Hand-over after the visit to the subsea inspection contractor.

They want a spherical underwater inspection capsule. It is a sealed instrument with no propulsion that a vehicle, frame or diver carries along steel structures. It logs the magnetic field and its vertical gradient. Averaged over 100 readings, gradient noise must stay below 25 nT/m. Their own workshop will build about 40 a year, by hand, and must be able to open, dry and reseal them.

**Carrier and cables (existing)**
- Four M6 studs, 90° apart on a 219 mm circle.
- Vehicle cable: eight-contact female wet-mate plug, hand-turned locking sleeve 28 mm across with a female M24 x 1.5 thread. It brings 12 V, RS-485 and a time pulse.
- Deck lead: four-contact female micro wet-mate plug, sleeve 20 mm across with a female 5/8-18 UNF thread. It brings 12 V and RS-485.
- Neither supply may appear on the other connector's open pins.
- Consumption about 0.5 W.

**Water and climate**
- Sea water to 1,000 m, IP68.
- No condensation inside in water at 2 °C.
- Storage from -15 to 50 °C.
- If it comes off the carrier, it must float up, right way up.

**Handling**
- At most 3.5 kg, and 400 x 260 x 220 mm with blanking plugs on.
- It stands on deck unaided and survives being dropped half a metre onto its base.
- A snagged cable pulls 100 N sideways at the vehicle connector.
- A snatch on the carrier brings 400 N, shared by the four studs.
- Knocks reach 30 g.
- The crew want to see, without opening it, whether it is dry inside and which way the sensors face.

---

## Loads from the sea, the cable and the deck

At 1,000 m the sea presses with 1,025 × 9.81 × 1,000 = 10.1 MPa. The snatch is 100 N per stud. A 30 g knock on the deck and what it carries, about 0.34 kg, is 100 N. In the half-metre drop, about 2.35 kg of sealed sphere and contents brings 2.35 × 9.81 × 0.5 = 11.5 J.

Two magnetometers with 15 nT of noise each give 15 × √2 / √100 = 2.1 nT of difference. For 25 nT/m they must stand at least 85 mm apart.

## A hull that the field and the eye pass through

| Choice | Taken | Alternative, and why it loses |
|---|---|---|
| Hull | Borosilicate sphere, 173 x 8 mm | Polycarbonate, kept to 14 MPa for good, needs a 41 mm wall, and the sensors no longer fit. Aluminium is opaque and carries eddy currents |
| Cover | Flooded, 4 mm | Sealed and dry, it bears 10.1 × 100 / (2 × 4) = 126 MPa; polycarbonate yields near 60 |
| Seat of the glass | Soft pads, sawn to each gap | A rigid seat is loose or forced when the glass is 1% (1.7 mm) off size |
| Drain in the foot | 40 mm | At 60 mm the glass reaches the deck (5.5 mm) before the rim (6.9 mm). At 20 mm it stops hard after 2.1 mm |
| Sensor spacing | 110 mm, 19 nT/m | 80 mm gives 27 nT/m |

The glass bears 10.1 × 86.5² / (86.5² - 78.5²) = 57 MPa of compression, and an estimated three times that at the port's hole.

## Glass on pads

The cover's inside radius of 96 mm leaves a 9.5 mm gap. Eight 11 mm pads are squeezed by 1.5 mm and press with 120 to 160 N each. Their friction alone keeps the heading. The snag turns the sphere with 100 N × 116.5 mm × cos 30° = 10.1 N m. The pads hold 8 × 120 N × 68.6 mm = 66 N m times the friction, so 0.15 is needed, or about 0.2 with the side pull itself, and about 0.2 × 142 / 116.5 = 0.24 when the pull comes at the outer sleeve's end, 142 mm from the centre.

The studs set the flange. Washers of 15 mm reach from radius 102 to 117 mm, between the fillet's toe at 101.8 and the edge at 117.5. A stud's 100 N on a 7.7 mm lever, spread over 30 mm of one leaf, gives 10 MPa.

## Standing, and landing hard

The capsule stands on an 82 mm flat. A urethane ring of 15.4 cm³ on its floor lies 0.5 mm under the glass, so it bears nothing at rest. The glass presses only the 9.7 cm³ within radius 37 mm, so the drop puts 1.2 J/cm³ there on average, against about 1.3 that urethane takes, and more at the inner edge. That peak has to be worked out, and the ring shaped to the glass if it is too high. Behind it, the drain's rim stops the glass after 3.8 mm, with its pole still 1.7 mm above the deck.

## Three holes in the glass

Both connectors are bought. Each seals on a ground flat with an O-ring squeezed by 24%. A disc spring holds the stem with 1,250 N. The snag's moment where the two sleeves meet, 100 N × 30.9 mm, shifts that force by 2.5 mm; the shoulder starts to lift at about 4 mm. A pull at the outer sleeve's end, 56 mm out, shifts it by 4.5 mm and would begin to lift it near the surface. The shoulder tips over its edge only at 1,250 N × 9.3 mm = 11.6 N m, twice the pull's 100 N × 56 mm = 5.6 N m, so the O-ring, squeezed by 0.43 mm, should follow so slight a lift. That has to be tested at shallow depth.

The third hole is for pumping down. Its cap is a plain seal screw that the sea presses shut with 10.1 × π/4 × 5.5² = 240 N. The port's flat is ground 2 mm deep, which leaves 4.9 mm between boss and cover.

## Sensors away from iron and current

Both magnetometers sit on one upright strip in a plastic column. The strip's foot is bonded into the bottom mass. Its top has a guide whose O-ring takes up all play in the housing. The bottom mass is PVC with ceramic ballast, so neither conducts under the lower sensor.

The interface board has a fuse and a series diode for each inlet, which keeps either supply off the other's pins. Supply and return run twisted. The connectors' leads are tied down on the deck, with slack to lay the upper glass beside the lower. No wire runs in the flooded gap.

## Pieces for forty a year

| Piece | Material | Process | What it asks of the shape |
|---|---|---|---|
| Covers | Clear polycarbonate | Thermoformed, milled, drilled | One thickness for dome and flange |
| Pads | Gum rubber, 35 Shore A | Sawn | Plain block, length of cut set per capsule |
| Foot buffer | Urethane rubber, 90 Shore A | Cut from sheet | One flat outline |
| Port body, cap | Stainless 316 | Turned, milled | Round, on one axis |
| Bottom mass, lower cylinder, board guide | PVC | Turned, milled | Round outside; slots and notch with round corners |
| Deck | Acetal | Milled from plate | All cuts from one side |
| Sensor housing | Acetal | Turned, reamed | Run-out at the bore's end |
| Sachet clip | PA12 | Nylon powder printing | Undercut lips are free |
| Boards | FR4 | Etched, assembled | Flat outline, round holes |

Glass halves, connectors, sleeves, blanking plugs, posts, O-rings, springs and fasteners are bought. Inner fasteners are nylon or brass, and the disc springs austenitic.

## Closing it dry, and opening it again

1. Build the stack from the bottom mass up, and bed it in silicone in the lower glass. Dry it for two days at 40 °C.
2. Fit connectors and port to the upper glass, plug in the leads, press in a fresh desiccant sachet and close.
3. Flush three times with dry nitrogen and shut the port at 0.7 bar absolute. The vacuum clamps the halves with about 640 N; butyl and PVC tape seal the seam.
4. Cut pads and foot buffer to the measured gaps and glue them into the covers. Seat the sphere with the deck's notch in the rear flood hole. Hook the upper cover over the large connector, swing it down and bolt it.
5. Fit plugs and sleeves, then calibrate with the cover shut.

For service, plugs, sleeves and upper cover come off, ten turns of the port cap let air in, and the tape is cut. Each opening needs a new sachet and a new calibration.

## Check against the brief

| Target | Verdict |
|---|---|
| 40 a year, own workshop | Not shown: no injection moulds, only forms for the covers, but a first build must give the hours, and prove opening, drying and resealing |
| 1,000 m, IP68 | To be tested |
| Gradient noise 25 nT/m | 19 by calculation; to be tested |
| 12 V, about 0.5 W | To be tested; 45 mA × 12 V = 0.54 W is estimated |
| Cables, separate supplies | Cables met; the separation is to be tested on the board |
| Carrier studs | Met: 6.6 mm holes on 219 mm |
| 400 x 260 x 220 mm | Met: 354 x 235 x 199 |
| 3.5 kg | Met: 3.1 by calculation |
| Floats upright | 3.37 l × 1.025 - 3.1 = 0.35 kg of lift, centre of gravity about 4 mm below that of buoyancy; to be tested |
| Dry at 2 °C | To be tested; the sachet takes 1.8 g of water, air and undried plastics hold 0.9 |
| Storage -15 to 50 °C | To be tested; PVC allows 60, and the 0.8 mm bed takes its growth |
| Stands unaided | Met: 82 mm flat, centre of gravity at most about 92 mm up, so it tips at about atan(41 / 92) = 24° |
| Half-metre drop on the base | To be tested |
| 100 N snag | To be tested with the pull at the outer sleeve's end: wet pad friction of 0.24, and the connector's seat, which begins to lift there |
| 400 N snatch | 10 MPa by calculation, at most 24 with the pads' load, against a yield near 60; to be tested |
| 30 g knock | 100 × 39.6 / 74 = 54 N of pull on a post when it comes diagonally. Bending, 25 N × 14.8 mm, would put 310 MPa into the stud's 2.3 mm neck unless the clamped shoulder carries it: work out that clamping, or take posts with thicker studs; to be tested |
| View inside | Heading met: the notch, 20 to 30 mm below the seam, clears the band's edge at 20. Dryness open: only drops and mist show; a humidity indicator must be added |

Weak spots:
- Dropped on the dome over the port, the cover reaches the boss from an estimated 135 mm, or 100 mm with the smallest dome. The connectors have no buffer and need a guard, still to be designed. Such a blow can chip the glass at a hole, and it may then implode beside a diver: before release, the dome needs a urethane buffer round the port, its size to be worked out and drop-tested, which may cost some of the view. The model doesn't have this buffer yet.
- The pads put up to an estimated 13.5 MPa into the flange's corner, of the 14 it bears for good, so they must be fitted to each capsule. That is too close for an estimate, and forming thins the corner: measure the wall there, redo the sum, and use thicker sheet if needed.
- Nothing but friction keys the heading. If wet, relaxed pads give less than the snag needs, a positive key must be added. Tie the cable to the carrier and sight the notch after each dive.
- After a hard drop, or any fall on a connector, the boards need testing and the sensors calibrating, and the glass needs a pressure test before a diver carries it again.

design.py (build123d, millimetres) builds the pieces and their assembly, and ends with product, the parts list, where each made piece names the folder of its shop programs. Its other words: bodies: what moves as one, the first standing still; joins: how the copies of a body hold; joints: a tree, each at 0 in the pose drawn; after: joints that move first; holds_by: the pair that keeps a setting, or hand, or load; flexible: thin and springy; stops: copies that meet at the end of a range; cables: drawn only; order: each copy with the way it comes from, and how far; show: about six seconds of the product at work; comes_out: pulls right out; in_place: wound, tied or threaded where it sits; yearly: how many are made in a year; spec: the ratings, loads, sizes and flows of such a product; turn: leaves its place by turning; drives: what moves each axis; tolerances: datums, sizes and fits that matter, by piece. Part 1 of 2:

FILE: design.py
"""Spherical underwater instrument capsule: a magnetometer and logger in an evacuated glass sphere, cushioned in a flooded clear cover."""
import math

from build123d import *


# Cover. Bearings count from +x, elevations from the flange.
CENTRE_Z = 92
COVER_R = 100
COVER_WALL = 4  # one thickness for dome and flange
FLANGE_D, FLANGE_FILLET = 235, 2
SKIRT_ELEVATION, FOOT_FILLET = 55, 6
FOOT_OPENING_D = 40  # the drain in the foot's floor: the pole of the glass dips into it, and its rim stops the glass above the ground
BOLT_CIRCLE_R, FLANGE_HOLE_D = 109.5, 6.6
BOLT_BEARINGS = (249, 339, 69, 159)
MOUNT_BEARINGS = (45, 135, 225, 315)
FRONT, REAR, LEFT, RIGHT = 270, 90, 180, 0
FLOOD_D, FLOOD_ELEVATIONS = 18, (10.5, 50)
WINDOW_D, WINDOW_ELEVATION = 80, 31
BOLT_D, BOLT_LENGTH, BOLT_AF, BOLT_HEAD, BOLT_NUT = 6, 25, 10, 4, 5.2
BOLT_WASHER = (6.4, 15, 1.5)

# Pads of pale gum rubber. Each set is sawn to the gap that is measured between its own glass and covers, plus the squeeze; each pad then presses with 120 to 160 N, which is all that the flanges bear for good.
# Their friction alone keeps the glass from turning: a snagged cable needs 0.2. In a drop of 100 mm, pads and cover together give 4.2 mm over the port.
PAD_LENGTH, PAD_WIDTH, PAD_THICK, PAD_HARDNESS = 25, 20, 11, "35 Shore A"  # as sawn for the gap of 9.5: squeezed by 1.5
PAD_TOLERANCE = 0.25
PAD_ELEVATION = 37.5
UPPER_PAD_SPREAD, LOWER_PAD_SPREAD = 38, 50  # to each side of front and rear
PAD_SEAT_R = COVER_R - COVER_WALL - PAD_THICK

# Foot buffer of clear urethane rubber, bonded on the foot's floor. It bears nothing at rest, and takes a drop before the glass meets the drain's rim.
BUFFER_D, BUFFER_THICK, BUFFER_HARDNESS = 82, 6, "90 Shore A"  # the skirt centres it
BUFFER_BORE = 58  # cut to suit each capsule, as the pads are, so that its edge stands 0.5 under the glass
BUFFER_GAP = 6  # lets the water behind it run to the drain

# Glass sphere and its seam
GLASS_R = 86.5
GLASS_WALL, GLASS_BEVEL = 8, 0.5
ROOM_R = GLASS_R - GLASS_WALL
SEAT_R = GLASS_R - 0.9  # the connectors' ground sealing flats
PORT_SEAT_R = GLASS_R - 2  # the port's flat lies deeper, so that the cover stays clear of its boss in a drop
CONNECTOR_ELEVATION, PORT_ELEVATION = 30, 33
STEM_HOLE_D, STEM_SPOT_D, HOLE_BEVEL = 11.5, 24, 0.2
PORT_HOLE_D, PORT_SPOT_D = 6.4, 14
BAND_WIDTH, BAND_THICK = 40, 0.5
BUTYL_WIDTH, BUTYL_THICK, BUTYL_PRESSED = 32, 1.2, 1  # as laid, and under the stretched tape

# Bulkhead connectors
STEM_D, STEM_PITCH, STEM_LENGTH = 11.11, 1.27, 19  # 7/16-20 UNF
STEM_WASHER, STEM_NUT_AF, STEM_NUT = (11.3, 23, 1.5), 17.5, 6.4  # jam nut ASME B18.2.2
STEM_SPRING = (11.2, 22.5, 1.25, 1.5)  # disc spring DIN 2093 A 22.5, pressed from 1.75 high to 1.5 by 1250 N
STEM_SEAL = (12.42, 1.78)  # O-ring AS568-014
STEM_GROOVE = (17, 2.3, 1.35)  # outside, width and depth; its inner wall stands clear of the hole in the glass
CONNECTOR_AF = 19  # 3/4 inch hexagon
SHANK_D, SHANK_LENGTH, SOCKET_GRIP = 3.8, 7, 0.2  # the plug's rubber seals on each shank
CONTACT_D, CONTACT_TIP = 2.6, 5
GUIDE_PIN_D, GUIDE_HOLE_D = 2.4, 2.5  # it stands in the one wide gap of each ring of contacts, so that a plug goes on one way only
LARGE_HEX, LARGE_COLLAR_D, LARGE_COLLAR = 7.5, 20, 8  # M20 x 1.5 collar
LARGE_INSERT_D, LARGE_INSERT = 18, 19
LARGE_PIN_R, LARGE_PIN_STEP, LARGE_GUIDE_R = 6, 47, 6.8
SMALL_HEX, SMALL_COLLAR_D, SMALL_COLLAR = 9, 15.88, 7  # 5/8-18 UNF collar
SMALL_INSERT_D, SMALL_INSERT = 13.7, 3
SMALL_PIN_R, SMALL_PIN_STEP, SMALL_GUIDE_R = 3.7, 76, 4.6
LARGE_PITCH, SMALL_PITCH = 1.5, 1.411

# Locking sleeves and blanking plugs
LARGE_SLEEVE_D, LARGE_BORE = 28, 20
LARGE_FLUTES, LARGE_FLUTE_WIDTH, LARGE_FLUTE_DEPTH = 10, 5.4, 0.9
FIXED_SLEEVE, FIXED_RIM, NOSE_D, NOSE = 23, 1.5, 24, 10  # M24 x 1.5 nose
LARGE_SLEEVE, LARGE_RIM, END_RIM = 25.5, 3.5, 3
SMALL_SLEEVE_D, SMALL_SLEEVE_END_D, SMALL_SLEEVE = 20, 18.6, 37
SMALL_BORE = 14
SMALL_FLUTES, SMALL_FLUTE_D, SMALL_FLUTE = 12, 2.4, 17
SLEEVE_CLEAR = 0.4  # a sleeve draws its plug home before its own rim seats
RING_THICK, RING_GROOVE, RING_PLAY = 1.5, 0.6, 0.1  # flat snap rings
LARGE_RING_BORE, LARGE_GAP, SMALL_RING_BORE, SMALL_GAP = 15.6, 9.2, 10.6, 6.5  # they cover 2 and 1.5 of the plugs' shoulders; the gaps pass the tails
LARGE_PLUG, LARGE_BODY_D, LARGE_BODY, LARGE_NECK_D, LARGE_NECK = 81, 19.6, 17.5, 11.5, 7.5
LARGE_TAIL_D, LARGE_KNOB_D, LARGE_KNOB = 9, 19.6, 8
SMALL_PLUG, SMALL_BODY, SMALL_NECK_D, SMALL_NECK = 97, 23.5, 10.3, 10
SMALL_TAIL_D, SMALL_KNOB_D, SMALL_KNOB = 6.3, 13.4, 6
SMALL_DIMPLE_D, SMALL_DIMPLE, SMALL_DIMPLE_Z = 3, 0.6, 33  # in the side of the neck

# Vacuum port: a plain seal screw, the cap, which the sea presses onto its shoulder. Backed off ten turns, its O-ring is out of the well, and air passes along the flat on its stud.
# The pump's adapter seals on the base, and shuts the cap with a key through a gland. To let the vacuum go, the cap is backed off again; it stays in its thread.
PORT_BASE_D, PORT_BASE, PORT_BASE_FILLET = 18, 2.5, 1.2
PORT_BOSS_D, PORT_HEIGHT, PORT_RIM, PORT_BLEND = 7, 6.5, 0.2, 1  # 4.9 clear of the cover
PORT_STEM_D, PORT_PITCH, PORT_STEM, PORT_THREAD = 6, 1, 16, 10  # M6
PORT_WASHER = (6.4, 13, 1.5)
PORT_SPRING = (6.2, 12.5, 0.7, 0.82)  # disc spring DIN 2093 A 12.5, pressed from 1 high to 0.82 by 500 N
PORT_SEAL, PORT_GROOVE = (11.5, 1.5), (15.6, 2, 1.15)
CAP_WELL_D, CAP_WELL = 5.5, 4.8  # bored H8 for the cap's O-ring; its depth
CAP_D, CAP_HEAD, CAP_SHANK = CAP_WELL_D - 0.04, 3.8, 8  # M3 shank
CAP_FLAT_R, CAP_FLAT = 0.8, 5  # the air way: from the axis, and from the stud's tip
CAP_SEAL_BORE, CAP_SEAL_CORD, CAP_LAND, CAP_GROOVE = 4, 1, 0.7, 1.5
KEY_AF, KEY_DEPTH, KEY_PILOT = 2.05, 1.5, 1.9  # socket for a 2 mm hexagon key, 0.2 N m
PORT_TAPPED = 14  # from the top of the boss

# M3, the one thread of the inner stack
M3, M3_PITCH, M3_CORE, M3_CLEAR, M3_BOARD_HOLE = 3, 0.5, 2.5, 3.4, 3.2
M3_NECK_D, M3_NECK = 2.3, 1.1
M3_HEAD_D, M3_HEAD, M3_AF, M3_NUT = 5.6, 2.4, 5.5, 2.4
DECK_SCREW, FLANGE_SCREW = 16, 10

# Inner stack. Heights count from the centre of the sphere.
BOARD = 1.6
POST_AF, POST, POST_STUD, POST_TAPPED = 6, 14, 8, 7.5  # stud and tapped end
POST_CIRCLE_R = 37
DECK_D, DECK, DECK_Z = 145, 10, -30
DECK_CHAMFER, DECK_LEAD_IN = 2.5, 1  # the rim clears glass that is pressed 1% small
LOGGER_D, LOGGER_Z = 125, DECK_Z - POST - BOARD
INTERFACE_D, INTERFACE_WIDTH, INTERFACE_Z = 144, 48, DECK_Z + DECK + POST
RIM_POST_R, RIM_POST_SPREAD = 67, 15
MASS_Z, MASS_D = LOGGER_Z - POST, 98
MASS_BED, MASS_FOOT_D = 0.8, 20  # the foot stands on the glass and sets the silicone bed, which takes up the PVC's growth with heat
MASS_R = ROOM_R - MASS_BED
MASS_WELL, MASS_SLOT = 3, 4
MASS_TAPPED = math.sqrt(MASS_R**2 - POST_CIRCLE_R**2) + MASS_Z  # right through
BALLAST_D, BALLAST_BORE, BALLAST = 64, 32, 9  # a ring of ceramic ballast keeps the centre of gravity 4 below that of buoyancy
COLUMN_D, COLUMN_BORE, COLUMN_PLAY = 25, 20, 0.1
NOTCH_WIDTH, NOTCH_DEPTH, NOTCH_FILLET = 14, 11, 3.5
HOUSING_D, HOUSING_HEAD_D, HOUSING_STEP_Z, HOUSING_TOP_Z, HOUSING_FILLET = 28, 26, 40, 75, 10
HOUSING_FLANGE_D, HOUSING_FLANGE, HOUSING_SCREW_R = 48, 3, 20
HOUSING_WELL, HOUSING_ROOF_Z, COLUMN_END_PLAY = 2, 68.5, 0.6
HOUSING_CORE_D, HOUSING_RUN_OUT = 19.75, 0.5  # the bore is reamed H8 to this far from its roof
HOUSING_MOUTH_D, HOUSING_LEAD_IN = 21.2, 1.5  # for the guide's O-ring
HOUSING_DEPTH = HOUSING_ROOF_Z - DECK_Z + HOUSING_FLANGE
COLUMN_LENGTH = (DECK_Z - HOUSING_FLANGE + HOUSING_WELL) - (MASS_Z - MASS_WELL) - COLUMN_END_PLAY
HATCH_LENGTH, HATCH_WIDTH, HATCH_FILLET = 26, 14, 4
GUIDE_D, GUIDE, GUIDE_LEAD_IN = COLUMN_BORE - 0.3, 5, 0.5  # only its O-ring touches the housing, and holds the sensor board's top without play
GUIDE_SEAL, GUIDE_ROOT_D, GUIDE_GROOVE = (17, 1.5), 17.4, 2  # squeezed by 13%
GUIDE_VENT_D, GUIDE_VENT_Y = 2, 4.5  # lets the air out from above it
GUIDE_END_PLAY = 1  # for the stack's tolerances and its growth with heat
GUIDE_Z = HOUSING_ROOF_Z - GUIDE_END_PLAY - GUIDE
SENSOR_WIDTH, SENSOR_Z, SENSOR_BASELINE = 19, MASS_Z - MASS_WELL, 110
SENSOR_LENGTH = GUIDE_Z - SENSOR_Z
TAB_WIDTH, TAB, TAB_SLOT_WIDTH, TAB_RELIEF_D = 12, 3.5, 1.8, 1.2  # a tab at each end is bonded into its slot
FOOT_TAB_X = 1  # the foot is off centre and goes in one way only
SACHET_LENGTH, SACHET_WIDTH, SACHET_THICK, SACHET_Y = 60, 30, 8, -46  # takes up 1.8 g of water; air and undried plastics hold 0.9
CLIP_FLOOR, CLIP_WALL, CLIP_LIP, CLIP_JAW = 2, 1.5, 3, 24  # the soft sachet is pressed in from above, between two lips
CLIP_BAR, CLIP_SCREW_SPAN, CLIP_NOSE, CLIP_BLEND = 10, 72, 1, 0.6
TIE_WIDTH, TIE_THICK, TIE_HEAD, TIE_HOLE_D = 2.5, 1, (4.7, 5, 3.6), 4
TIE_BEARS = math.sqrt(TIE_HOLE_D**2 - TIE_WIDTH**2) / 2  # from a hole's middle to a strap that is drawn against its wall
EDGE = 0.3  # broken edges and lead-ins

# JST PH board headers: ways, x, y and turn on their board
PH_PITCH, PH_WIDTH, PH_HEIGHT, PH_MATED, PH_WALL, PH_FLOOR = 2, 4.5, 6, 8, 0.6, 1.5
PH_PIN, PH_PIN_Y, PH_TAIL, PH_HOLE_D, PH_GRIP = 0.5, 0.55, 3.4, 0.75, 0.06
HOST_HEADER, AUX_HEADER, LINK_HEADER = (8, -56, 0, 90), (4, 56, 0, 270), (6, -25, -13, 270)
LOGGER_HEADER, PROBE_HEADER = (6, 0, 48, 0), (5, 0, 33, 0)
SENSOR_HEADER = (5, 0, 24.5, 180)

# Harness
PAIR_D, WIRE_D, LINK_D, RIBBON_D = 3.6, 1.3, 3.2, 1
BUNDLE_D, BUNDLE_R, TIE_BEARINGS = 9.4, 62, (70, 110)  # all leads are tied down on the deck
BUNDLE_Z = DECK_Z + DECK + BUNDLE_D / 2


def polar(radius, bearing):
    return radius * math.cos(math.radians(bearing)), radius * math.sin(math.radians(bearing))


def ray(bearing, elevation, radius=0):
    """A place on a ray from the centre of the sphere, with z pointing outward."""
    return Rot(0, 0, bearing) * Rot(0, 90 - elevation, 0) * Pos(0, 0, radius)


def either_side(spread, *bearings):
    return [bearing + way * spread for bearing in bearings for way in (-1, 1)]


def contact_ring(count, radius, step):
    """Contacts to both sides of +x; their wide gap lies toward -x."""
    return [polar(radius, (k - (count - 1) / 2) * step) for k in range(count)]


LARGE_PINS, LARGE_GUIDE = [(0, 0), *contact_ring(7, LARGE_PIN_R, LARGE_PIN_STEP)], (-LARGE_GUIDE_R, 0)
SMALL_PINS, SMALL_GUIDE = contact_ring(4, SMALL_PIN_R, SMALL_PIN_STEP), (-SMALL_GUIDE_R, 0)
POST_SPOTS = [polar(POST_CIRCLE_R, b) for b in either_side(45, RIGHT, LEFT)]
HOUSING_SPOTS = [polar(HOUSING_SCREW_R, b) for b in either_side(45, RIGHT, LEFT)]
RIM_SPOTS = [polar(RIM_POST_R, b) for b in either_side(RIM_POST_SPREAD, RIGHT, LEFT)]
CLIP_SPOTS = [(way * CLIP_SCREW_SPAN / 2, SACHET_Y) for way in (-1, 1)]
TIE_SPOTS = [polar(BUNDLE_R + way * (BUNDLE_D / 2 + TIE_BEARS), b) for b in TIE_BEARINGS for way in (-1, 1)]
INDEX_SPOT = polar(DECK_D / 2, REAR)  # a notch in the deck's rim marks the sensors' heading
ON_BASE = (Align.CENTER, Align.CENTER, Align.MIN)
HANGING = (Align.CENTER, Align.CENTER, Align.MAX)


def flange_spots(hand):
    """Bolt and mounting holes; hand is -1 for the half that is turned over."""
    return [polar(BOLT_CIRCLE_R, hand * b) for b in BOLT_BEARINGS + MOUNT_BEARINGS]


def flood_rays(foot):
    return [ray(b, e) for b in (FRONT, REAR) for e in FLOOD_ELEVATIONS] + ([] if foot else [ray(0, 90)])


def header_place(header):
    _, x, y, turn = header
    return Pos(x, y) * Rot(0, 0, turn)


def pin_spots(ways):
    return [((k - (ways - 1) / 2) * PH_PITCH, PH_PIN_Y) for k in range(ways)]


def pin_holes(*headers):
    return [header_place(h) * Pos(*spot) for h in headers for spot in pin_spots(h[0])]


def half_section(*points):
    """A profile of (radius, z) corners, to be revolved about z."""
    with BuildSketch(Plane.XZ) as section:
        with BuildLine():
            Polyline(*points, close=True)
        make_face()
    return section.sketch


def drill_point(d):
    return d / 2 / math.tan(math.radians(118 / 2))


def blind_hole(d, mouth, depth):
    """The half section of a hole that is drilled downward from z = mouth."""
    return half_section((0, mouth), (d / 2, mouth), (d / 2, mouth - depth), (0, mouth - depth - drill_point(d)))


def dome_section(depth, foot):
    """All that lies under the cover's skin at this depth below its outside; foot gives the flat that it stands on."""
    r, level, blend = COVER_R - depth, COVER_WALL - depth, FLANGE_FILLET + depth
    rise = math.degrees(math.asin((level + blend) / (r + blend)))
    toe, below = (polar(r + blend, rise)[0], level), -COVER_WALL
    with BuildSketch(Plane.XZ) as section:
        with BuildLine():
            Polyline((0, below), (FLANGE_D / 2, below), (FLANGE_D / 2, level), toe)
            RadiusArc(toe, polar(r, rise), blend)
            if foot:
                knee, top = polar(r, SKIRT_ELEVATION), CENTRE_Z - depth
                corner = (knee[0] - (top - knee[1]) * math.tan(math.radians(SKIRT_ELEVATION)), top)
                RadiusArc(polar(r, rise), knee, -r)
                FilletPolyline(knee, corner, (0, top), radius=FOOT_FILLET - depth)
            else:
                top = r
                RadiusArc(polar(r, rise), (0, top), -r)
            Line((0, top), (0, below))
        make_face()
    return section.sketch


def cover_half(foot):
    with BuildPart() as cover:
        revolve(dome_section(0, foot), Axis.Z)
        revolve(dome_section(COVER_WALL, foot), Axis.Z, mode=Mode.SUBTRACT)
        with Locations(*flange_spots(-1 if foot else 1)):
            Cylinder(FLANGE_HOLE_D / 2, COVER_WALL, align=ON_BASE, mode=Mode.SUBTRACT)
        with Locations(*flood_rays(foot)):
            Cylinder(FLOOD_D / 2, COVER_R + COVER_WALL, align=ON_BASE, mode=Mode.SUBTRACT)
    return cover.part


def make_upper_cover():
    with BuildPart() as cover:
        add(cover_half(foot=False))
        with Locations(*(ray(b, WINDOW_ELEVATION, PAD_SEAT_R) for b in (LEFT, RIGHT))):
            Cylinder(WINDOW_D / 2, PAD_THICK + COVER_WALL, align=ON_BASE, mode=Mode.SUBTRACT)
    return cover.part


def make_lower_cover():
    with BuildPart() as cover:
        add(cover_half(foot=True))
        Hole(FOOT_OPENING_D / 2)
    return cover.part


def make_pad():
    with BuildPart() as pad:
        with BuildSketch():
            Rectangle(PAD_WIDTH, PAD_LENGTH)
        extrude(amount=PAD_THICK)
    return pad.part


def make_foot_buffer():
    """z = 0 lies on the foot's floor; the gap lies toward +x."""
    with BuildPart() as buffer:
        with BuildSketch():
            Circle(BUFFER_D / 2)
            Circle(BUFFER_BORE / 2, mode=Mode.SUBTRACT)
            Rectangle(BUFFER_D, BUFFER_GAP, align=(Align.MIN, Align.CENTER), mode=Mode.SUBTRACT)
        extrude(amount=BUFFER_THICK)
    return buffer.part


def glass_section():
    with BuildSketch(Plane.XZ) as section:
        Circle(GLASS_R)
        Circle(ROOM_R, mode=Mode.SUBTRACT)
        Rectangle(GLASS_R + 1, GLASS_R + 1, align=Align.MIN, mode=Mode.INTERSECT)
        chamfer(section.vertices().group_by(Axis.Y)[0], GLASS_BEVEL)
    return section.sketch


def make_lower_glass():
    with BuildPart() as glass:
        revolve(glass_section(), Axis.Z)
    return glass.part


def make_upper_glass():
    with BuildPart() as glass:
        revolve(glass_section(), Axis.Z)
        stems = [(bearing, CONNECTOR_ELEVATION, SEAT_R, STEM_HOLE_D, STEM_SPOT_D) for bearing in (LEFT, RIGHT)]
        for bearing, elevation, seat, hole, spot in (*stems, (FRONT, PORT_ELEVATION, PORT_SEAT_R, PORT_HOLE_D, PORT_SPOT_D)):
            with Locations(ray(bearing, elevation, seat)):  # sealing flat and hole
                Cylinder(STEM_SPOT_D, GLASS_WALL, align=ON_BASE, mode=Mode.SUBTRACT)
                CounterSinkHole(hole / 2, hole / 2 + HOLE_BEVEL, 2 * GLASS_WALL, 90)
            with Locations(ray(bearing, elevation, ROOM_R)):  # spot face for the washer
                Cylinder(spot / 2, GLASS_WALL, align=HANGING, mode=Mode.SUBTRACT)
    return glass.part


def on_glass(z, lift=0):
    return math.sqrt((GLASS_R + lift) ** 2 - z**2), z


def make_butyl_strip():
    low, high = on_glass(-BUTYL_WIDTH / 2), on_glass(BUTYL_WIDTH / 2)
    with BuildPart() as strip:
        with BuildSketch(Plane.XZ):
            with BuildLine():
                ThreePointArc(low, on_glass(0), high)
                ThreePointArc(low, on_glass(0, BUTYL_THICK), high)
            make_face()
        revolve(axis=Axis.Z)
    return strip.part


def make_band():
    edge, butyl = BAND_WIDTH / 2, BUTYL_WIDTH / 2
    with BuildPart() as band:
        with BuildSketch(Plane.XZ):
            with BuildLine():
                ThreePointArc(on_glass(-butyl), on_glass(0, BUTYL_PRESSED), on_glass(butyl))
                ThreePointArc(on_glass(-edge, BAND_THICK), on_glass(0, BUTYL_PRESSED + BAND_THICK), on_glass(edge, BAND_THICK))
                for way in (-1, 1):
                    RadiusArc(on_glass(way * butyl), on_glass(way * edge), -way * GLASS_R)
                    Line(on_glass(way * edge), on_glass(way * edge, BAND_THICK))
            make_face()
        revolve(axis=Axis.Z)
    return band.part


def hexagon(af, height):
    """A hexagon on z = 0 with its corners turned off at both faces."""
    corner, bevel = 0.58 * af, 0.055 * af
    with BuildPart() as blank:
        with BuildSketch():
            RegularPolygon(af / 2, 6, major_radius=False)
        extrude(amount=height)
        revolve(half_section((0, 0), (0.49 * af, 0), (corner, bevel), (corner, height - bevel), (0.49 * af, height), (0, height)), Axis.Z, mode=Mode.INTERSECT)
    return blank.part


def make_nut(d, af, height):
    with BuildPart() as nut:
        add(hexagon(af, height))
        Hole(d / 2)
    return nut.part


def make_washer(bore, outside, thickness):
    with BuildPart() as washer:
        Cylinder(outside / 2, thickness, align=ON_BASE)
        Hole(bore / 2)
    return washer.part


def make_disc_spring(bore, outside, thickness, height):
    """As fitted; its outer edge stands on z = 0."""
    with BuildPart() as disc:
        revolve(half_section((outside / 2, 0), (outside / 2, thickness), (bore / 2, height), (bore / 2, height - thickness)), Axis.Z)
    return disc.part


def make_o_ring(bore, cord):
    with BuildPart() as ring:
        Torus((bore + cord) / 2, cord / 2)
    return ring.part


def make_bolt():
    with BuildPart() as bolt:
        add(hexagon(BOLT_AF, BOLT_HEAD))
        Cylinder(BOLT_D / 2, BOLT_LENGTH, align=HANGING)
        chamfer(bolt.edges().sort_by(Axis.Z)[0], 0.6)
    return bolt.part


def make_pan_screw(length):
    with BuildPart() as screw:
        Cylinder(M3_HEAD_D / 2, M3_HEAD, align=ON_BASE)
        fillet(screw.edges().sort_by(Axis.Z)[-1], M3_HEAD / 2)
        Cylinder(M3 / 2, length, align=HANGING)
        chamfer(screw.edges().sort_by(Axis.Z)[0], EDGE)
        with BuildSketch(Plane.XY.offset(M3_HEAD)):  # cross recess
            Rectangle(M3, M3 / 4)
            Rectangle(M3 / 4, M3)
        extrude(amount=-M3 / 2, mode=Mode.SUBTRACT)
    return screw.part


def seal_groove(d, width, depth):
    return half_section((d / 2 - width, 0), (d / 2, 0), (d / 2, depth), (d / 2 - width, depth))


def make_connector(hex_height, collar_d, collar):
    """The brass shell of a bulkhead connector; z = 0 seats on the glass."""
    with BuildPart() as shell:
        add(hexagon(CONNECTOR_AF, hex_height))
        with Locations((0, 0, hex_height)):
            Cylinder(collar_d / 2, collar, align=ON_BASE)
        Cylinder(STEM_D / 2, STEM_LENGTH, align=HANGING)
        ends = shell.edges().filter_by(GeomType.CIRCLE).sort_by(Axis.Z)
        chamfer([ends[0], ends[-1]], 0.7)
        revolve(seal_groove(*STEM_GROOVE), Axis.Z, mode=Mode.SUBTRACT)
    return shell.part


def make_insert(d, length, pins):
    """The rubber that is moulded on a shell, with a sealing shank round each contact."""
    with BuildPart() as insert:
        Cylinder(d / 2, length, align=ON_BASE)
        fillet(insert.edges().sort_by(Axis.Z)[-1], 0.6)
        with BuildSketch(Plane.XY.offset(length)):
            with Locations(*pins):
                Circle(SHANK_D / 2)
                Circle(CONTACT_D / 2, mode=Mode.SUBTRACT)
        extrude(amount=SHANK_LENGTH)
    return insert.part


def make_pin(d):
    """A contact, or a guide pin."""
    with BuildPart() as pin:
        Cylinder(d / 2, SHANK_LENGTH + CONTACT_TIP, align=ON_BASE)
        fillet(pin.edges().sort_by(Axis.Z)[-1], 1)
    return pin.part


def make_plug(length, body_d, body, neck_d, neck, tail_d, knob_d, knob, pins, guide):
    """A rubber blanking plug; z = 0 is the face that meets the connector."""
    cone, under = neck_d - tail_d, length - knob
    with BuildPart() as plug:
        with BuildSketch(Plane.XZ) as section:
            with BuildLine():
                Polyline((0, 0), (body_d / 2, 0), (body_d / 2, body), (neck_d / 2, body), (neck_d / 2, body + neck), (tail_d / 2, body + neck + cone),
                         (tail_d / 2, under), (knob_d / 2, under), (knob_d / 2, length), (0, length), close=True)
            make_face()
            fillet(section.vertices().group_by(Axis.Y)[-1].sort_by(Axis.X)[-1], 0.6 * knob)
            fillet(section.vertices().filter_by_position(Axis.Y, under - 0.1, under + 0.1), 0.28 * knob)
        revolve(axis=Axis.Z)
        with Locations(*pins):
            Cylinder((SHANK_D - SOCKET_GRIP) / 2, SHANK_LENGTH + EDGE, align=ON_BASE, mode=Mode.SUBTRACT)
            Cylinder(CONTACT_D / 2, SHANK_LENGTH + CONTACT_TIP + 1, align=ON_BASE, mode=Mode.SUBTRACT)
        with Locations(guide):
            Cylinder(GUIDE_HOLE_D / 2, SHANK_LENGTH + CONTACT_TIP + 1, align=ON_BASE, mode=Mode.SUBTRACT)
    return plug.part


def make_small_plug():
    with BuildPart() as plug:
        add(make_plug(SMALL_PLUG, SMALL_INSERT_D, SMALL_BODY, SMALL_NECK_D, SMALL_NECK, SMALL_TAIL_D, SMALL_KNOB_D, SMALL_KNOB, SMALL_PINS, SMALL_GUIDE))
        with Locations(Pos(0, -SMALL_NECK_D / 2, SMALL_DIMPLE_Z) * Rot(90, 0, 0)):
            Hole(SMALL_DIMPLE_D / 2, SMALL_DIMPLE)
    return plug.part


def make_snap_ring(sleeve_bore, bore, gap):
    """z = 0 bears on the plug's shoulder; the gap lies toward +x."""
    with BuildPart() as ring:
        with BuildSketch():
            Circle(sleeve_bore / 2 + RING_GROOVE)
            Circle(bore / 2, mode=Mode.SUBTRACT)
            Rectangle(sleeve_bore, gap, align=(Align.MIN, Align.CENTER), mode=Mode.SUBTRACT)
        extrude(amount=RING_THICK)
    return ring.part


def large_flutes(z):
    with BuildSketch(Plane.XY.offset(z)) as flutes:
        with PolarLocations(LARGE_SLEEVE_D / 2, LARGE_FLUTES):
            Rectangle(4 * LARGE_FLUTE_DEPTH, LARGE_FLUTE_WIDTH)
        Circle(LARGE_SLEEVE_D / 2 - LARGE_FLUTE_DEPTH, mode=Mode.SUBTRACT)
    return flutes.sketch


# Stations along each connector's axis, from the centre of the sphere
LARGE_INSERT_R = SEAT_R + LARGE_HEX + LARGE_COLLAR
SMALL_INSERT_R = SEAT_R + SMALL_HEX + SMALL_COLLAR
LARGE_FACE_R, SMALL_FACE_R = LARGE_INSERT_R + LARGE_INSERT, SMALL_INSERT_R + SMALL_INSERT
LARGE_SLEEVE_R = SEAT_R + LARGE_HEX + FIXED_SLEEVE + SLEEVE_CLEAR
SMALL_SLEEVE_R = SEAT_R + SMALL_HEX + SLEEVE_CLEAR
LARGE_RING_R, SMALL_RING_R = LARGE_FACE_R + LARGE_BODY, SMALL_FACE_R + SMALL_BODY


def make_fixed_sleeve():
    with BuildPart() as sleeve:
        Cylinder(LARGE_SLEEVE_D / 2, FIXED_SLEEVE, align=ON_BASE)
        chamfer(sleeve.edges().filter_by(GeomType.CIRCLE), 0.5)
        extrude(large_flutes(END_RIM), amount=FIXED_SLEEVE - FIXED_RIM - END_RIM, mode=Mode.SUBTRACT)
        with Locations((0, 0, FIXED_SLEEVE)):
            Cylinder(NOSE_D / 2, NOSE, align=ON_BASE)
        chamfer(sleeve.edges().sort_by(Axis.Z)[-1], 0.8)
        Hole(LARGE_BORE / 2)
    return sleeve.part


def make_large_sleeve():
    with BuildPart() as sleeve:
        Cylinder(LARGE_SLEEVE_D / 2, LARGE_SLEEVE, align=ON_BASE)
        fillet(sleeve.edges().sort_by(Axis.Z)[-1], 2)
        chamfer(sleeve.edges().sort_by(Axis.Z)[0], 0.5)
        extrude(large_flutes(LARGE_RIM), amount=LARGE_SLEEVE - LARGE_RIM - END_RIM, mode=Mode.SUBTRACT)
        Hole(LARGE_BORE / 2)
        Cylinder(NOSE_D / 2, NOSE + 1, align=ON_BASE, mode=Mode.SUBTRACT)
        with Locations((0, 0, LARGE_RING_R - LARGE_SLEEVE_R - RING_PLAY)):  # snap ring groove
            Cylinder(LARGE_BORE / 2 + RING_GROOVE, RING_THICK + RING_PLAY, align=ON_BASE, mode=Mode.SUBTRACT)
    return sleeve.part


def make_small_sleeve():
    with BuildPart() as sleeve:
        Cone(SMALL_SLEEVE_D / 2, SMALL_SLEEVE_END_D / 2, SMALL_SLEEVE, align=ON_BASE)
        fillet(sleeve.edges().filter_by(GeomType.CIRCLE), 0.7)
        with BuildSketch(Plane.XY.offset(SMALL_SLEEVE)):
            with PolarLocations(SMALL_SLEEVE_D / 2 + EDGE / 2, SMALL_FLUTES):
                Circle(SMALL_FLUTE_D / 2)
        extrude(amount=-SMALL_FLUTE, mode=Mode.SUBTRACT)
        Hole(SMALL_BORE / 2)
        Cylinder(SMALL_COLLAR_D / 2, SMALL_COLLAR + 1, align=ON_BASE, mode=Mode.SUBTRACT)
        with Locations((0, 0, SMALL_RING_R - SMALL_SLEEVE_R - RING_PLAY)):  # snap ring groove
            Cylinder(SMALL_BORE / 2 + RING_GROOVE, RING_THICK + RING_PLAY, align=ON_BASE, mode=Mode.SUBTRACT)
    return sleeve.part


def make_port_body():
    """z = 0 seats on the glass."""
    with BuildPart() as port:
        Cylinder(PORT_BASE_D / 2, PORT_BASE, align=ON_BASE)
        fillet(port.edges().sort_by(Axis.Z)[-1], PORT_BASE_FILLET)
        Cylinder(PORT_BOSS_D / 2, PORT_HEIGHT, align=ON_BASE)
        fillet(port.edges().filter_by_position(Axis.Z, PORT_BASE - 0.1, PORT_BASE + 0.1).sort_by(SortBy.LENGTH)[0], PORT_BLEND)
        chamfer(port.edges().sort_by(Axis.Z)[-1], PORT_RIM)
        Cylinder(PORT_STEM_D / 2, PORT_STEM, align=HANGING)
        chamfer(port.edges().sort_by(Axis.Z)[0], 2 * EDGE)
        revolve(seal_groove(*PORT_GROOVE), Axis.Z, mode=Mode.SUBTRACT)
        with Locations((0, 0, PORT_HEIGHT)):  # the cap's well with its lead-in, the thread, and the air way
            CounterSinkHole(CAP_WELL_D / 2, CAP_WELL_D / 2 + EDGE, CAP_WELL, 90)
            CounterBoreHole(M3_CORE / 2, M3 / 2, PORT_TAPPED)
    return port.part


def m3_stud(length):
    """The half section of an M3 stud that hangs from z = 0, with its thread relief and lead."""
    neck, flank = M3_NECK_D / 2, (M3 - M3_NECK_D) / 2
    return half_section((0, 0), (neck, 0), (neck, -M3_NECK), (M3 / 2, -M3_NECK), (M3 / 2, flank - length), (neck, -length), (0, -length))


def make_port_cap():
    with BuildPart() as cap:
        Cylinder(CAP_D / 2, CAP_HEAD, align=ON_BASE)
        chamfer(cap.edges().filter_by(GeomType.CIRCLE), EDGE)
        revolve(m3_stud(CAP_SHANK), Axis.Z)
        revolve(blind_hole(KEY_AF, CAP_HEAD, KEY_PILOT), Axis.Z, mode=Mode.SUBTRACT)
        with BuildSketch(Plane.XY.offset(CAP_HEAD)):
            RegularPolygon(KEY_AF / 2 + 0.01, 6, major_radius=False)
        extrude(amount=-KEY_DEPTH, mode=Mode.SUBTRACT)
        with BuildSketch(Plane.XY.offset(CAP_LAND)):  # O-ring groove
            Circle(CAP_WELL_D / 2)
            Circle(CAP_SEAL_BORE / 2, mode=Mode.SUBTRACT)
        extrude(amount=CAP_GROOVE, mode=Mode.SUBTRACT)
        with Locations((CAP_FLAT_R, 0, -CAP_SHANK)):  # the air way past the thread
            Box(M3, M3, CAP_FLAT, align=(Align.MIN, Align.CENTER, Align.MIN), mode=Mode.SUBTRACT)
    return cap.part


def make_bottom_mass():
    """A spherical cap that foots the stack and keeps the capsule upright; z = 0 is its level top. The lower sensor stands on it, so neither it nor its ballast conducts."""
    with BuildPart() as mass:
        with Locations((0, 0, -MASS_Z)):
            Sphere(ROOM_R)
        Cylinder(MASS_FOOT_D / 2, ROOM_R, align=HANGING, mode=Mode.INTERSECT)  # the foot
        with Locations((0, 0, -MASS_Z)):
            Sphere(MASS_R)
        Cylinder(MASS_D / 2, ROOM_R, align=HANGING, mode=Mode.INTERSECT)
        Hole((COLUMN_D + COLUMN_PLAY) / 2, MASS_WELL)
        with BuildSketch(Plane.XY.offset(-MASS_WELL)):  # takes the sensor board's foot
            with Locations((-FOOT_TAB_X, 0)):
                SlotCenterToCenter(TAB_WIDTH, TAB_SLOT_WIDTH)
        extrude(amount=-MASS_SLOT, mode=Mode.SUBTRACT)
        add(make_ballast(), mode=Mode.SUBTRACT)
        with Locations(*POST_SPOTS):
            Hole(M3 / 2)
    return mass.part


def make_ballast():
    """Beads and resin, poured flush into the bottom mass."""
    with BuildPart() as ballast:
        Cylinder(BALLAST_D / 2, BALLAST, align=HANGING)
        Hole(BALLAST_BORE / 2)
    return ballast.part


def make_post():
    """A hexagon standoff; z = 0 is the shoulder, and the stud points down."""
    with BuildPart() as post:
        add(hexagon(POST_AF, POST))
        revolve(m3_stud(POST_STUD), Axis.Z)
        with Locations((0, 0, POST)):
            Hole(M3 / 2, POST_TAPPED)
    return post.part


def make_lower_cylinder():
    with BuildPart() as cylinder:
        Cylinder(COLUMN_D / 2, COLUMN_LENGTH, align=ON_BASE)
        chamfer(cylinder.edges().filter_by(GeomType.CIRCLE), 2 * EDGE)
        Hole(COLUMN_BORE / 2)
        with BuildSketch(Plane.XZ):  # the sensor's plug passes here
            with Locations((0, COLUMN_LENGTH)):
                RectangleRounded(NOTCH_WIDTH, 2 * NOTCH_DEPTH, NOTCH_FILLET)
        extrude(amount=-COLUMN_D, mode=Mode.SUBTRACT)
    return cylinder.part


def make_sensor_housing():
    """The white post; z = 0 is the face of its flange that lies under the deck."""
    with BuildPart() as housing:
        Cylinder(HOUSING_D / 2, HOUSING_STEP_Z - DECK_Z, align=ON_BASE)
        chamfer(housing.edges().sort_by(Axis.Z)[-1], 2 * EDGE)
        Cylinder(HOUSING_HEAD_D / 2, HOUSING_TOP_Z - DECK_Z, align=ON_BASE)
        fillet(housing.edges().sort_by(Axis.Z)[-1], HOUSING_FILLET)
        Cylinder(HOUSING_FLANGE_D / 2, HOUSING_FLANGE, align=HANGING)
        with Locations(Pos(0, 0, -HOUSING_FLANGE) * Rot(180, 0, 0)):
            CounterBoreHole(HOUSING_CORE_D / 2, COLUMN_BORE / 2, HOUSING_DEPTH - HOUSING_RUN_OUT, HOUSING_DEPTH)
            Hole(COLUMN_D / 2 + COLUMN_PLAY, HOUSING_WELL)
        with Locations((0, 0, HOUSING_WELL - HOUSING_FLANGE)):
            Cone(HOUSING_MOUTH_D / 2, COLUMN_BORE / 2, HOUSING_LEAD_IN, align=ON_BASE, mode=Mode.SUBTRACT)
        with Locations(*HOUSING_SPOTS):
            Hole(M3_CLEAR / 2)
    return housing.part


def make_deck():
    with BuildPart() as deck:
        Cylinder(DECK_D / 2, DECK, align=ON_BASE)
        Hole(HOUSING_D / 2 + COLUMN_PLAY)
        chamfer(deck.faces().sort_by(Axis.Z)[0].outer_wire().edges(), DECK_CHAMFER)
        chamfer(deck.faces().sort_by(Axis.Z)[0].inner_wires().edges(), DECK_LEAD_IN)
        with Locations(*HOUSING_SPOTS, *CLIP_SPOTS):
            Hole(M3 / 2)
        with Locations(*POST_SPOTS, *RIM_SPOTS, INDEX_SPOT):
            Hole(M3_CLEAR / 2)
        with Locations(*TIE_SPOTS):
            Hole(TIE_HOLE_D / 2)
        with BuildSketch():  # hatch over the logger's header
            with Locations(header_place(LOGGER_HEADER)):
                RectangleRounded(HATCH_LENGTH, HATCH_WIDTH, HATCH_FILLET)
        extrude(amount=DECK, mode=Mode.SUBTRACT)
    return deck.part


def make_logger_board():
    with BuildPart() as board:
        Cylinder(LOGGER_D / 2, BOARD, align=ON_BASE)
        Hole(COLUMN_D / 2 + 1)
        with Locations(*POST_SPOTS):
            Hole(M3_BOARD_HOLE / 2)
        with Locations(*pin_holes(LOGGER_HEADER, PROBE_HEADER)):
            Hole(PH_HOLE_D / 2)
    return board.part


def make_interface_board():
    with BuildPart() as board:
        with BuildSketch():
            Circle(INTERFACE_D / 2)
            Rectangle(INTERFACE_D + 1, INTERFACE_WIDTH, mode=Mode.INTERSECT)
        extrude(amount=BOARD)
        Hole(HOUSING_D / 2 + 1)
        with Locations(*RIM_SPOTS):
            Hole(M3_BOARD_HOLE / 2)
        with Locations(*pin_holes(HOST_HEADER, AUX_HEADER, LINK_HEADER)):
            Hole(PH_HOLE_D / 2)
    return board.part


def make_sensor_board():
    """A strip along y that stands on its shoulders at y = 0."""
    with BuildPart() as board:
        with BuildSketch():
            Rectangle(SENSOR_WIDTH, SENSOR_LENGTH, align=(Align.CENTER, Align.MIN))
            with Locations((FOOT_TAB_X, 0), (0, SENSOR_LENGTH)):
                Rectangle(TAB_WIDTH, 2 * TAB)
                with GridLocations(TAB_WIDTH, 0, 2, 1):  # router reliefs, so that the shoulders seat
                    Circle(TAB_RELIEF_D / 2, mode=Mode.SUBTRACT)
        extrude(amount=BOARD)
        with Locations(*pin_holes(SENSOR_HEADER)):
            Hole(PH_HOLE_D / 2)
    return board.part


def make_board_guide():
    """z = 0 lies on the sensor board's upper shoulders."""
    with BuildPart() as guide:
        with BuildSketch():
            Circle(GUIDE_D / 2)
            SlotCenterToCenter(TAB_WIDTH, TAB_SLOT_WIDTH, mode=Mode.SUBTRACT)
        extrude(amount=GUIDE)
        chamfer(guide.edges().filter_by(GeomType.CIRCLE).group_by(SortBy.RADIUS)[-1], GUIDE_LEAD_IN)
        with BuildSketch(Plane.XY.offset(GUIDE / 2)):  # O-ring groove
            Circle(COLUMN_BORE / 2)
            Circle(GUIDE_ROOT_D / 2, mode=Mode.SUBTRACT)
        extrude(amount=GUIDE_GROOVE / 2, both=True, mode=Mode.SUBTRACT)
        with Locations((0, GUIDE_VENT_Y)):
            Hole(GUIDE_VENT_D / 2)
    return guide.part


def plug_outline(ways, grip=0):
    """The keyed section of a PH plug, which is also the room in its header."""
    with BuildSketch(Plane.XY.offset(PH_FLOOR)) as outline:
        Rectangle((ways + 1) * PH_PITCH - 2 * PH_WALL + grip, PH_WIDTH - 2 * PH_WALL + grip)
        Rectangle((ways - 2) * PH_PITCH, PH_WIDTH / 2, align=(Align.CENTER, Align.MIN))
    return outline.sketch


def make_header(ways):
    with BuildPart() as header:
        Box((ways + 1) * PH_PITCH, PH_WIDTH, PH_HEIGHT, align=ON_BASE)
        extrude(plug_outline(ways), amount=PH_HEIGHT, mode=Mode.SUBTRACT)
        with Locations(*pin_spots(ways)):
            Box(PH_PIN, PH_PIN, PH_TAIL, align=HANGING)
    return header.part


def make_lead_plug(ways):
    with BuildPart() as plug:
        extrude(plug_outline(ways, PH_GRIP), amount=PH_HEIGHT - PH_FLOOR)
        with Locations((0, 0, PH_HEIGHT)):
            Box((ways + 1) * PH_PITCH, PH_WIDTH, PH_MATED - PH_HEIGHT, align=ON_BASE)
        with Locations(*((x, 0, PH_MATED) for x, _ in pin_spots(ways))):
            Hole(WIRE_D / 2, 1)
    return plug.part


def make_desiccant():
    with BuildPart() as sachet:
        Box(SACHET_LENGTH, SACHET_WIDTH, SACHET_THICK, align=ON_BASE)
        fillet(sachet.edges(), 2)
    return sachet.part


def make_sachet_clip():
    """Two jaws with lips, and a bar with a stop at each end of the sachet; z = 0 lies on the deck."""
    side, top = SACHET_WIDTH / 2, CLIP_FLOOR + SACHET_THICK
    nose, tip = top + CLIP_NOSE, top + CLIP_NOSE + CLIP_LIP
    with BuildPart() as clip:
        with BuildSketch(Plane.YZ) as jaws:
            with BuildLine():
                Polyline((0, 0), (side + CLIP_WALL, 0), (side + CLIP_WALL, tip), (side, tip), (side - CLIP_LIP, nose),
                         (side - CLIP_LIP, top), (side, top), (side, CLIP_FLOOR), (0, CLIP_FLOOR))
                mirror(about=Plane.YZ)
            make_face()
            fillet(jaws.vertices().filter_by(lambda v: abs(abs(v.X) - side) < 0.01 and v.Y < nose), CLIP_BLEND)
        extrude(amount=CLIP_JAW / 2, both=True)
        with BuildSketch():
            SlotCenterToCenter(CLIP_SCREW_SPAN, CLIP_BAR)
            with GridLocations(CLIP_SCREW_SPAN, 0, 2, 1):
                Circle(M3_CLEAR / 2, mode=Mode.SUBTRACT)
        extrude(amount=CLIP_FLOOR)
        with GridLocations(SACHET_LENGTH + CLIP_WALL, 0, 2, 1):
            Box(CLIP_WALL, CLIP_BAR, top, align=ON_BASE)
    return clip.part


def make_bundle_tie():
    """A strap through the deck and round a bundle that runs along y; z = 0 is the deck's underside."""
    middle = DECK + BUNDLE_D / 2
    with BuildPart() as tie:
        with BuildSketch(Plane.XZ):
            for strap, mode in ((TIE_THICK, Mode.ADD), (0, Mode.SUBTRACT)):
                with Locations((0, middle)):
                    Circle(BUNDLE_D / 2 + strap, mode=mode)
                    Rectangle(BUNDLE_D + 2 * strap, middle + strap, align=(Align.CENTER, Align.MAX), mode=mode)
        extrude(amount=TIE_WIDTH / 2, both=True)
        with Locations((0, 0, DECK + BUNDLE_D)):
            Box(*TIE_HEAD, align=ON_BASE)
    return tie.part


# Places in the product
CENTRE = Pos(0, 0, CENTRE_Z)
OVER = Rot(180, 0, 0)
INTERFACE = CENTRE * Pos(0, 0, INTERFACE_Z)

LOGGER = CENTRE * Pos(0, 0, LOGGER_Z)
SENSOR = CENTRE * Pos(0, -BOARD / 2, SENSOR_Z) * Rot(0, 0, 180) * Rot(90, 0, 0)
HOST_AT, AUX_AT, LINK_AT = (INTERFACE * Pos(0, 0, BOARD) * header_place(h) for h in (HOST_HEADER, AUX_HEADER, LINK_HEADER))
LOGGER_AT, PROBE_AT = (LOGGER * Pos(0, 0, BOARD) * header_place(h) for h in (LOGGER_HEADER, PROBE_HEADER))
SENSOR_AT = SENSOR * Pos(0, 0, BOARD) * header_place(SENSOR_HEADER)
UPPER_PADS = [(b, PAD_ELEVATION) for b in either_side(UPPER_PAD_SPREAD, FRONT, REAR)]
LOWER_PADS = [(b, -PAD_ELEVATION) for b in either_side(LOWER_PAD_SPREAD, FRONT, REAR)]
BOLTS = [CENTRE * Rot(0, 0, b) * Pos(BOLT_CIRCLE_R, 0) for b in BOLT_BEARINGS]
CAP_R = PORT_SEAT_R + PORT_HEIGHT - CAP_WELL


def left(radius):
    return CENTRE * ray(LEFT, CONNECTOR_ELEVATION, radius)


def right(radius):
    return CENTRE * ray(RIGHT, CONNECTOR_ELEVATION, radius)


def front(radius):
    return CENTRE * ray(FRONT, PORT_ELEVATION, radius)


def at_height(spots, z):
    return [CENTRE * Pos(x, y, z) for x, y in spots]


def point(place):
    return [round(v, 3) for v in place.position]


def outward(place):
    return [round(v, 5) for v in place.z_axis.direction]


def lead(d, finish, start, loop, end):
    """A wire that leaves start along its z, passes (bearing, radius, height) points and enters end against its z."""
    spots = [start.position, *(Vector(*polar(r, b), CENTRE_Z + z) for b, r, z in loop), end.position]
    legs = [(b - a).normalized() for a, b in zip(spots, spots[1:])]
    ways = [start.z_axis.direction, *((a + b).normalized() for a, b in zip(legs, legs[1:])), -end.z_axis.direction]
    return {"d": d, "finish": finish, "through": [["frame", [round(v, 2) for v in p], [round(v, 3) for v in w]] for p, w in zip(spots, ways)]}


def from_stem(side, x, y):
    return side(SEAT_R - STEM_LENGTH) * Pos(x, y) * OVER


def into(header, way):
    """The mouth of a plug, so many pitches from its middle."""
    return header * Pos(way * PH_PITCH, 0, PH_MATED)


def tied(dr, dz, way=1):
    """A lead's way through both ties, off the middle of the bundle; way is -1 for one that runs clockwise."""
    first, last = TIE_BEARINGS
    return [(b, BUNDLE_R + dr, BUNDLE_Z + dz) for b in (first - 3, REAR, last + 3)][::way]


def ring_path(side):
    """A snap ring goes sideways over the plug's tail, and then along it into the sleeve."""
    axes = Plane(side(0))
    return [[round(v, 2) for v in move] for move in (axes.z_dir * 30, axes.x_dir * -20)]


def thread(male, d, pitch, z0, z1, x=0, y=0):
    return {"male": male, "d": d, "pitch": pitch, "from": [x, y, z0], "to": [x, y, z1]}


def copies(name, first, last):
    return [f"{name}-{k}" for k in range(first, last + 1)]


if __name__ == "__main__":
    pad, post, contact, guide_pin = make_pad(), make_post(), make_pin(CONTACT_D), make_pin(GUIDE_PIN_D)
    bolt, bolt_nut, bolt_washer = make_bolt(), make_nut(BOLT_D, BOLT_AF, BOLT_NUT), make_washer(*BOLT_WASHER)
    seal, stem_washer, stem_nut = make_o_ring(*STEM_SEAL), make_washer(*STEM_WASHER), make_nut(STEM_D, STEM_NUT_AF, STEM_NUT)
    deck_screw, flange_screw, board_nut = make_pan_screw(DECK_SCREW), make_pan_screw(FLANGE_SCREW), make_nut(M3, M3_AF, M3_NUT)
    header, lead_plug = ({ways: make(ways) for ways in (4, 5, 6, 8)} for make in (make_header, make_lead_plug))
    stem_spring, bundle_tie = make_disc_spring(*STEM_SPRING), make_bundle_tie()
    washer_top = COVER_WALL + BOLT_WASHER[2]
    assembly = Compound(children=[
        CENTRE * OVER * make_lower_cover(),  # Lower cover-1
        CENTRE * make_upper_cover(),  # Upper cover-1
        *[CENTRE * ray(b, e, PAD_SEAT_R) * pad for b, e in LOWER_PADS + UPPER_PADS],  # Pad
        Pos(0, 0, COVER_WALL) * Rot(0, 0, REAR) * make_foot_buffer(),  # Foot buffer-1
        *[at * Pos(0, 0, washer_top) * Rot(0, 0, 10) * bolt for at in BOLTS],  # Flange bolt
        *[at * side * Pos(0, 0, COVER_WALL) * bolt_washer for side in (Pos(), OVER) for at in BOLTS],  # Flange washer
        *[at * OVER * Pos(0, 0, washer_top) * bolt_nut for at in BOLTS],  # Flange nut
        CENTRE * OVER * make_lower_glass(),  # Lower glass-1
        CENTRE * make_upper_glass(),  # Upper glass-1
        CENTRE * make_butyl_strip(),  # Butyl strip-1
        CENTRE * make_band(),  # Tape band-1
        *[side(SEAT_R + STEM_GROOVE[2] / 2) * seal for side in (left, right)],  # Stem O-ring
        *[side(ROOM_R) * OVER * stem_washer for side in (left, right)],  # Stem washer
        *[side(ROOM_R - STEM_WASHER[2]) * OVER * stem_spring for side in (left, right)],  # Stem disc spring
        *[side(ROOM_R - STEM_WASHER[2] - STEM_SPRING[3]) * OVER * stem_nut for side in (left, right)],  # Stem nut
        left(SEAT_R) * make_connector(LARGE_HEX, LARGE_COLLAR_D, LARGE_COLLAR),  # Large connector-1
        left(LARGE_INSERT_R) * make_insert(LARGE_INSERT_D, LARGE_INSERT, LARGE_PINS),  # Large insert-1
        *[left(LARGE_FACE_R) * Pos(*spot) * contact for spot in LARGE_PINS],  # Large contact
        left(LARGE_FACE_R) * Pos(*LARGE_GUIDE) * guide_pin,  # Large guide pin-1
        left(SEAT_R + LARGE_HEX) * make_fixed_sleeve(),  # Fixed sleeve-1
        left(LARGE_FACE_R) * make_plug(LARGE_PLUG, LARGE_BODY_D, LARGE_BODY, LARGE_NECK_D, LARGE_NECK, LARGE_TAIL_D, LARGE_KNOB_D, LARGE_KNOB, LARGE_PINS, LARGE_GUIDE),  # Large blanking plug-1
        left(LARGE_SLEEVE_R) * make_large_sleeve(),  # Large sleeve-1
        left(LARGE_RING_R) * make_snap_ring(LARGE_BORE, LARGE_RING_BORE, LARGE_GAP),  # Large snap ring-1
        right(SEAT_R) * make_connector(SMALL_HEX, SMALL_COLLAR_D, SMALL_COLLAR),  # Small connector-1
        right(SMALL_INSERT_R) * make_insert(SMALL_INSERT_D, SMALL_INSERT, SMALL_PINS),  # Small insert-1
        *[right(SMALL_FACE_R) * Pos(*spot) * contact for spot in SMALL_PINS],  # Small contact
        right(SMALL_FACE_R) * Pos(*SMALL_GUIDE) * guide_pin,  # Small guide pin-1
        right(SMALL_FACE_R) * make_small_plug(),  # Small blanking plug-1
        right(SMALL_SLEEVE_R) * make_small_sleeve(),  # Small sleeve-1
        right(SMALL_RING_R) * make_snap_ring(SMALL_BORE, SMALL_RING_BORE, SMALL_GAP),  # Small snap ring-1
        front(PORT_SEAT_R) * make_port_body(),  # Port body-1
        front(PORT_SEAT_R + PORT_GROOVE[2] / 2) * make_o_ring(*PORT_SEAL),  # Port O-ring-1
        front(ROOM_R) * OVER * make_washer(*PORT_WASHER),  # Port washer-1
        front(ROOM_R - PORT_WASHER[2]) * OVER * make_disc_spring(*PORT_SPRING),  # Port disc spring-1
        front(ROOM_R - PORT_WASHER[2] - PORT_SPRING[3]) * OVER * make_nut(PORT_STEM_D, BOLT_AF, BOLT_NUT),  # Port nut-1
        front(CAP_R) * make_port_cap(),  # Port cap-1
        front(CAP_R + CAP_LAND + CAP_GROOVE / 2) * make_o_ring(CAP_SEAL_BORE, CAP_SEAL_CORD),  # Cap O-ring-1
        CENTRE * Pos(0, 0, MASS_Z) * make_bottom_mass(),  # Bottom mass-1
        CENTRE * Pos(0, 0, MASS_Z) * make_ballast(),  # Ballast-1
        *[at * post for z in (MASS_Z, LOGGER_Z + BOARD) for at in at_height(POST_SPOTS, z)],  # Post
        *[at * OVER * post for at in at_height(RIM_SPOTS, INTERFACE_Z)],  # Post
        CENTRE * Pos(0, 0, SENSOR_Z) * make_lower_cylinder(),  # Lower cylinder-1
        CENTRE * Pos(0, 0, DECK_Z) * make_deck(),  # Deck-1
        CENTRE * Pos(0, 0, DECK_Z) * make_sensor_housing(),  # Sensor housing-1
        *[at * deck_screw for at in at_height(POST_SPOTS, DECK_Z + DECK)],  # Deck screw
        *[at * OVER * deck_screw for at in at_height(RIM_SPOTS, DECK_Z)],  # Deck screw
        *[at * OVER * flange_screw for at in at_height(HOUSING_SPOTS, DECK_Z - HOUSING_FLANGE)],  # Housing screw
        *[at * board_nut for at in at_height(RIM_SPOTS, INTERFACE_Z + BOARD)],  # Board nut
        LOGGER * make_logger_board(),  # Logger board-1
        INTERFACE * make_interface_board(),  # Interface board-1
        SENSOR * make_sensor_board(),  # Sensor board-1
        CENTRE * Pos(0, 0, GUIDE_Z) * make_board_guide(),  # Board guide-1
        CENTRE * Pos(0, 0, GUIDE_Z + GUIDE / 2) * make_o_ring(*GUIDE_SEAL),  # Guide O-ring-1
        HOST_AT * header[8],  # Host header-1
        HOST_AT * lead_plug[8],  # Host lead plug-1
        AUX_AT * header[4],  # Aux header-1
        AUX_AT * lead_plug[4],  # Aux lead plug-1
        *[at * header[6] for at in (LINK_AT, LOGGER_AT)],  # Link header
        *[at * lead_plug[6] for at in (LINK_AT, LOGGER_AT)],  # Link lead plug
        *[at * header[5] for at in (PROBE_AT, SENSOR_AT)],  # Sensor header
        *[at * lead_plug[5] for at in (PROBE_AT, SENSOR_AT)],  # Sensor lead plug
        CENTRE * Pos(0, SACHET_Y, DECK_Z + DECK) * make_sachet_clip(),  # Sachet clip-1
        *[at * flange_screw for at in at_height(CLIP_SPOTS, DECK_Z + DECK + CLIP_FLOOR)],  # Clip screw
        CENTRE * Pos(0, SACHET_Y, DECK_Z + DECK + CLIP_FLOOR) * make_desiccant(),  # Desiccant-1
        *[CENTRE * Rot(0, 0, b) * Pos(BUNDLE_R, 0, DECK_Z) * bundle_tie for b in TIE_BEARINGS],  # Bundle tie
    ])

UP, DOWN = [0, 0, 1], [0, 0, -1]
LEFT_OUT, RIGHT_OUT, PORT_OUT = (outward(side(0)) for side in (left, right, front))
LEFT_IN, RIGHT_IN, PORT_IN = ([-v for v in way] for way in (LEFT_OUT, RIGHT_OUT, PORT_OUT))
LARGE_TURNS, SMALL_TURNS, CAP_TURNS, PLUG_PULL = 9, 9, 10, SHANK_LENGTH + CONTACT_TIP
# The upper cover is hooked over the large connector, then swung down over the small one.
COVER_SWING = {"at": [-FLANGE_D, 0, CENTRE_Z + 93.5], "axis": [0, -1, 0], "angle": 9.2}
COVER_PATH = [[x, 0, z] for x, z in (polar(20, 144), polar(22, 169), polar(110, 122))]
LARGE_CONNECTOR = "wet-mate bulkhead connector, 8 contacts and guide pin, male, 7/16-20 UNF stem, with leads, 300 V 5 A"
SMALL_CONNECTOR = "wet-mate micro bulkhead connector, 4 contacts and guide pin, male, 7/16-20 UNF stem, with leads, 300 V 10 A"
GREEN, BLACK, BLUE = "#12b02e plastic", "black rubber", "#0a5f82 plastic"
STAINLESS = {"material": "stainless steel 316", "finish": "stainless steel"}
NYLON = {"material": "PA6", "finish": "white plastic"}
BLACK_NYLON = {"material": "PA6", "finish": "black plastic"}
NITRILE = {"material": "rubber NBR", "finish": BLACK}
NEOPRENE = {"material": "rubber CR", "finish": BLACK}
BRASS = {"material": "brass", "finish": "brass"}
GLASS_EPOXY = {"material": "FR4", "finish": "#d9d3b4 plastic"}
STEM_THREAD = thread(True, STEM_D, STEM_PITCH, -STEM_LENGTH, -4)

product = {
    "name": "Spherical underwater inspection capsule",
    "yearly": 40,
    "pieces": {
        "Lower cover": {"folder": "lower_cover", "material": "PC", "finish": "clear"},
        "Upper cover": {"folder": "upper_cover", "material": "PC", "finish": "clear"},
        "Pad": {"folder": "pad", "material": "rubber NR", "hardness": PAD_HARDNESS, "finish": "#e2df9c plastic"},
        "Foot buffer": {"folder": "foot_buffer", "material": "rubber", "hardness": BUFFER_HARDNESS, "finish": "clear"},  # cast polyether urethane sheet
        "Port body": {"folder": "port_body", **STAINLESS, "threads": [thread(True, PORT_STEM_D, PORT_PITCH, -PORT_STEM, PORT_THREAD - PORT_STEM),
                      thread(False, M3, M3_PITCH, PORT_HEIGHT - CAP_WELL, PORT_HEIGHT - PORT_TAPPED)]},
        "Port cap": {"folder": "port_cap", **STAINLESS, "threads": [thread(True, M3, M3_PITCH, -M3_NECK, -CAP_SHANK)]},
        "Bottom mass": {"folder": "bottom_mass", "material": "PVC", "finish": "#76908a plastic", "threads": [thread(False, M3, M3_PITCH, 0, -MASS_TAPPED, *spot) for spot in POST_SPOTS]},
        "Lower cylinder": {"folder": "lower_cylinder", "material": "PVC", "finish": "#7c8078 plastic"},
        "Deck": {"folder": "deck", "material": "acetal (POM)", "finish": "white plastic"},
        "Sensor housing": {"folder": "sensor_housing", "material": "acetal (POM)", "finish": "white plastic"},
        "Board guide": {"folder": "board_guide", "material": "PVC", "finish": "#7c8078 plastic"},
        "Sachet clip": {"folder": "sachet_clip", "material": "PA12", "finish": "white plastic"},
        "Logger board": {"folder": "logger_board", "material": "FR4", "finish": "#2f7f66 plastic"},
        "Interface board": {"folder": "interface_board", "material": "FR4", "finish": "#2f7f66 plastic"},
        "Sensor board": {"folder": "sensor_board", "material": "FR4", "finish": "#2f7f66 plastic"},
        "Lower glass": {"bought": "borosilicate instrument housing hemisphere 173 x 8, lapped rim", "material": "glass", "finish": "clear", "grams": 763},
        "Upper glass": {"bought": "borosilicate instrument housing hemisphere 173 x 8, lapped rim, three holes with ground flats", "material": "glass", "finish": "clear", "grams": 755},
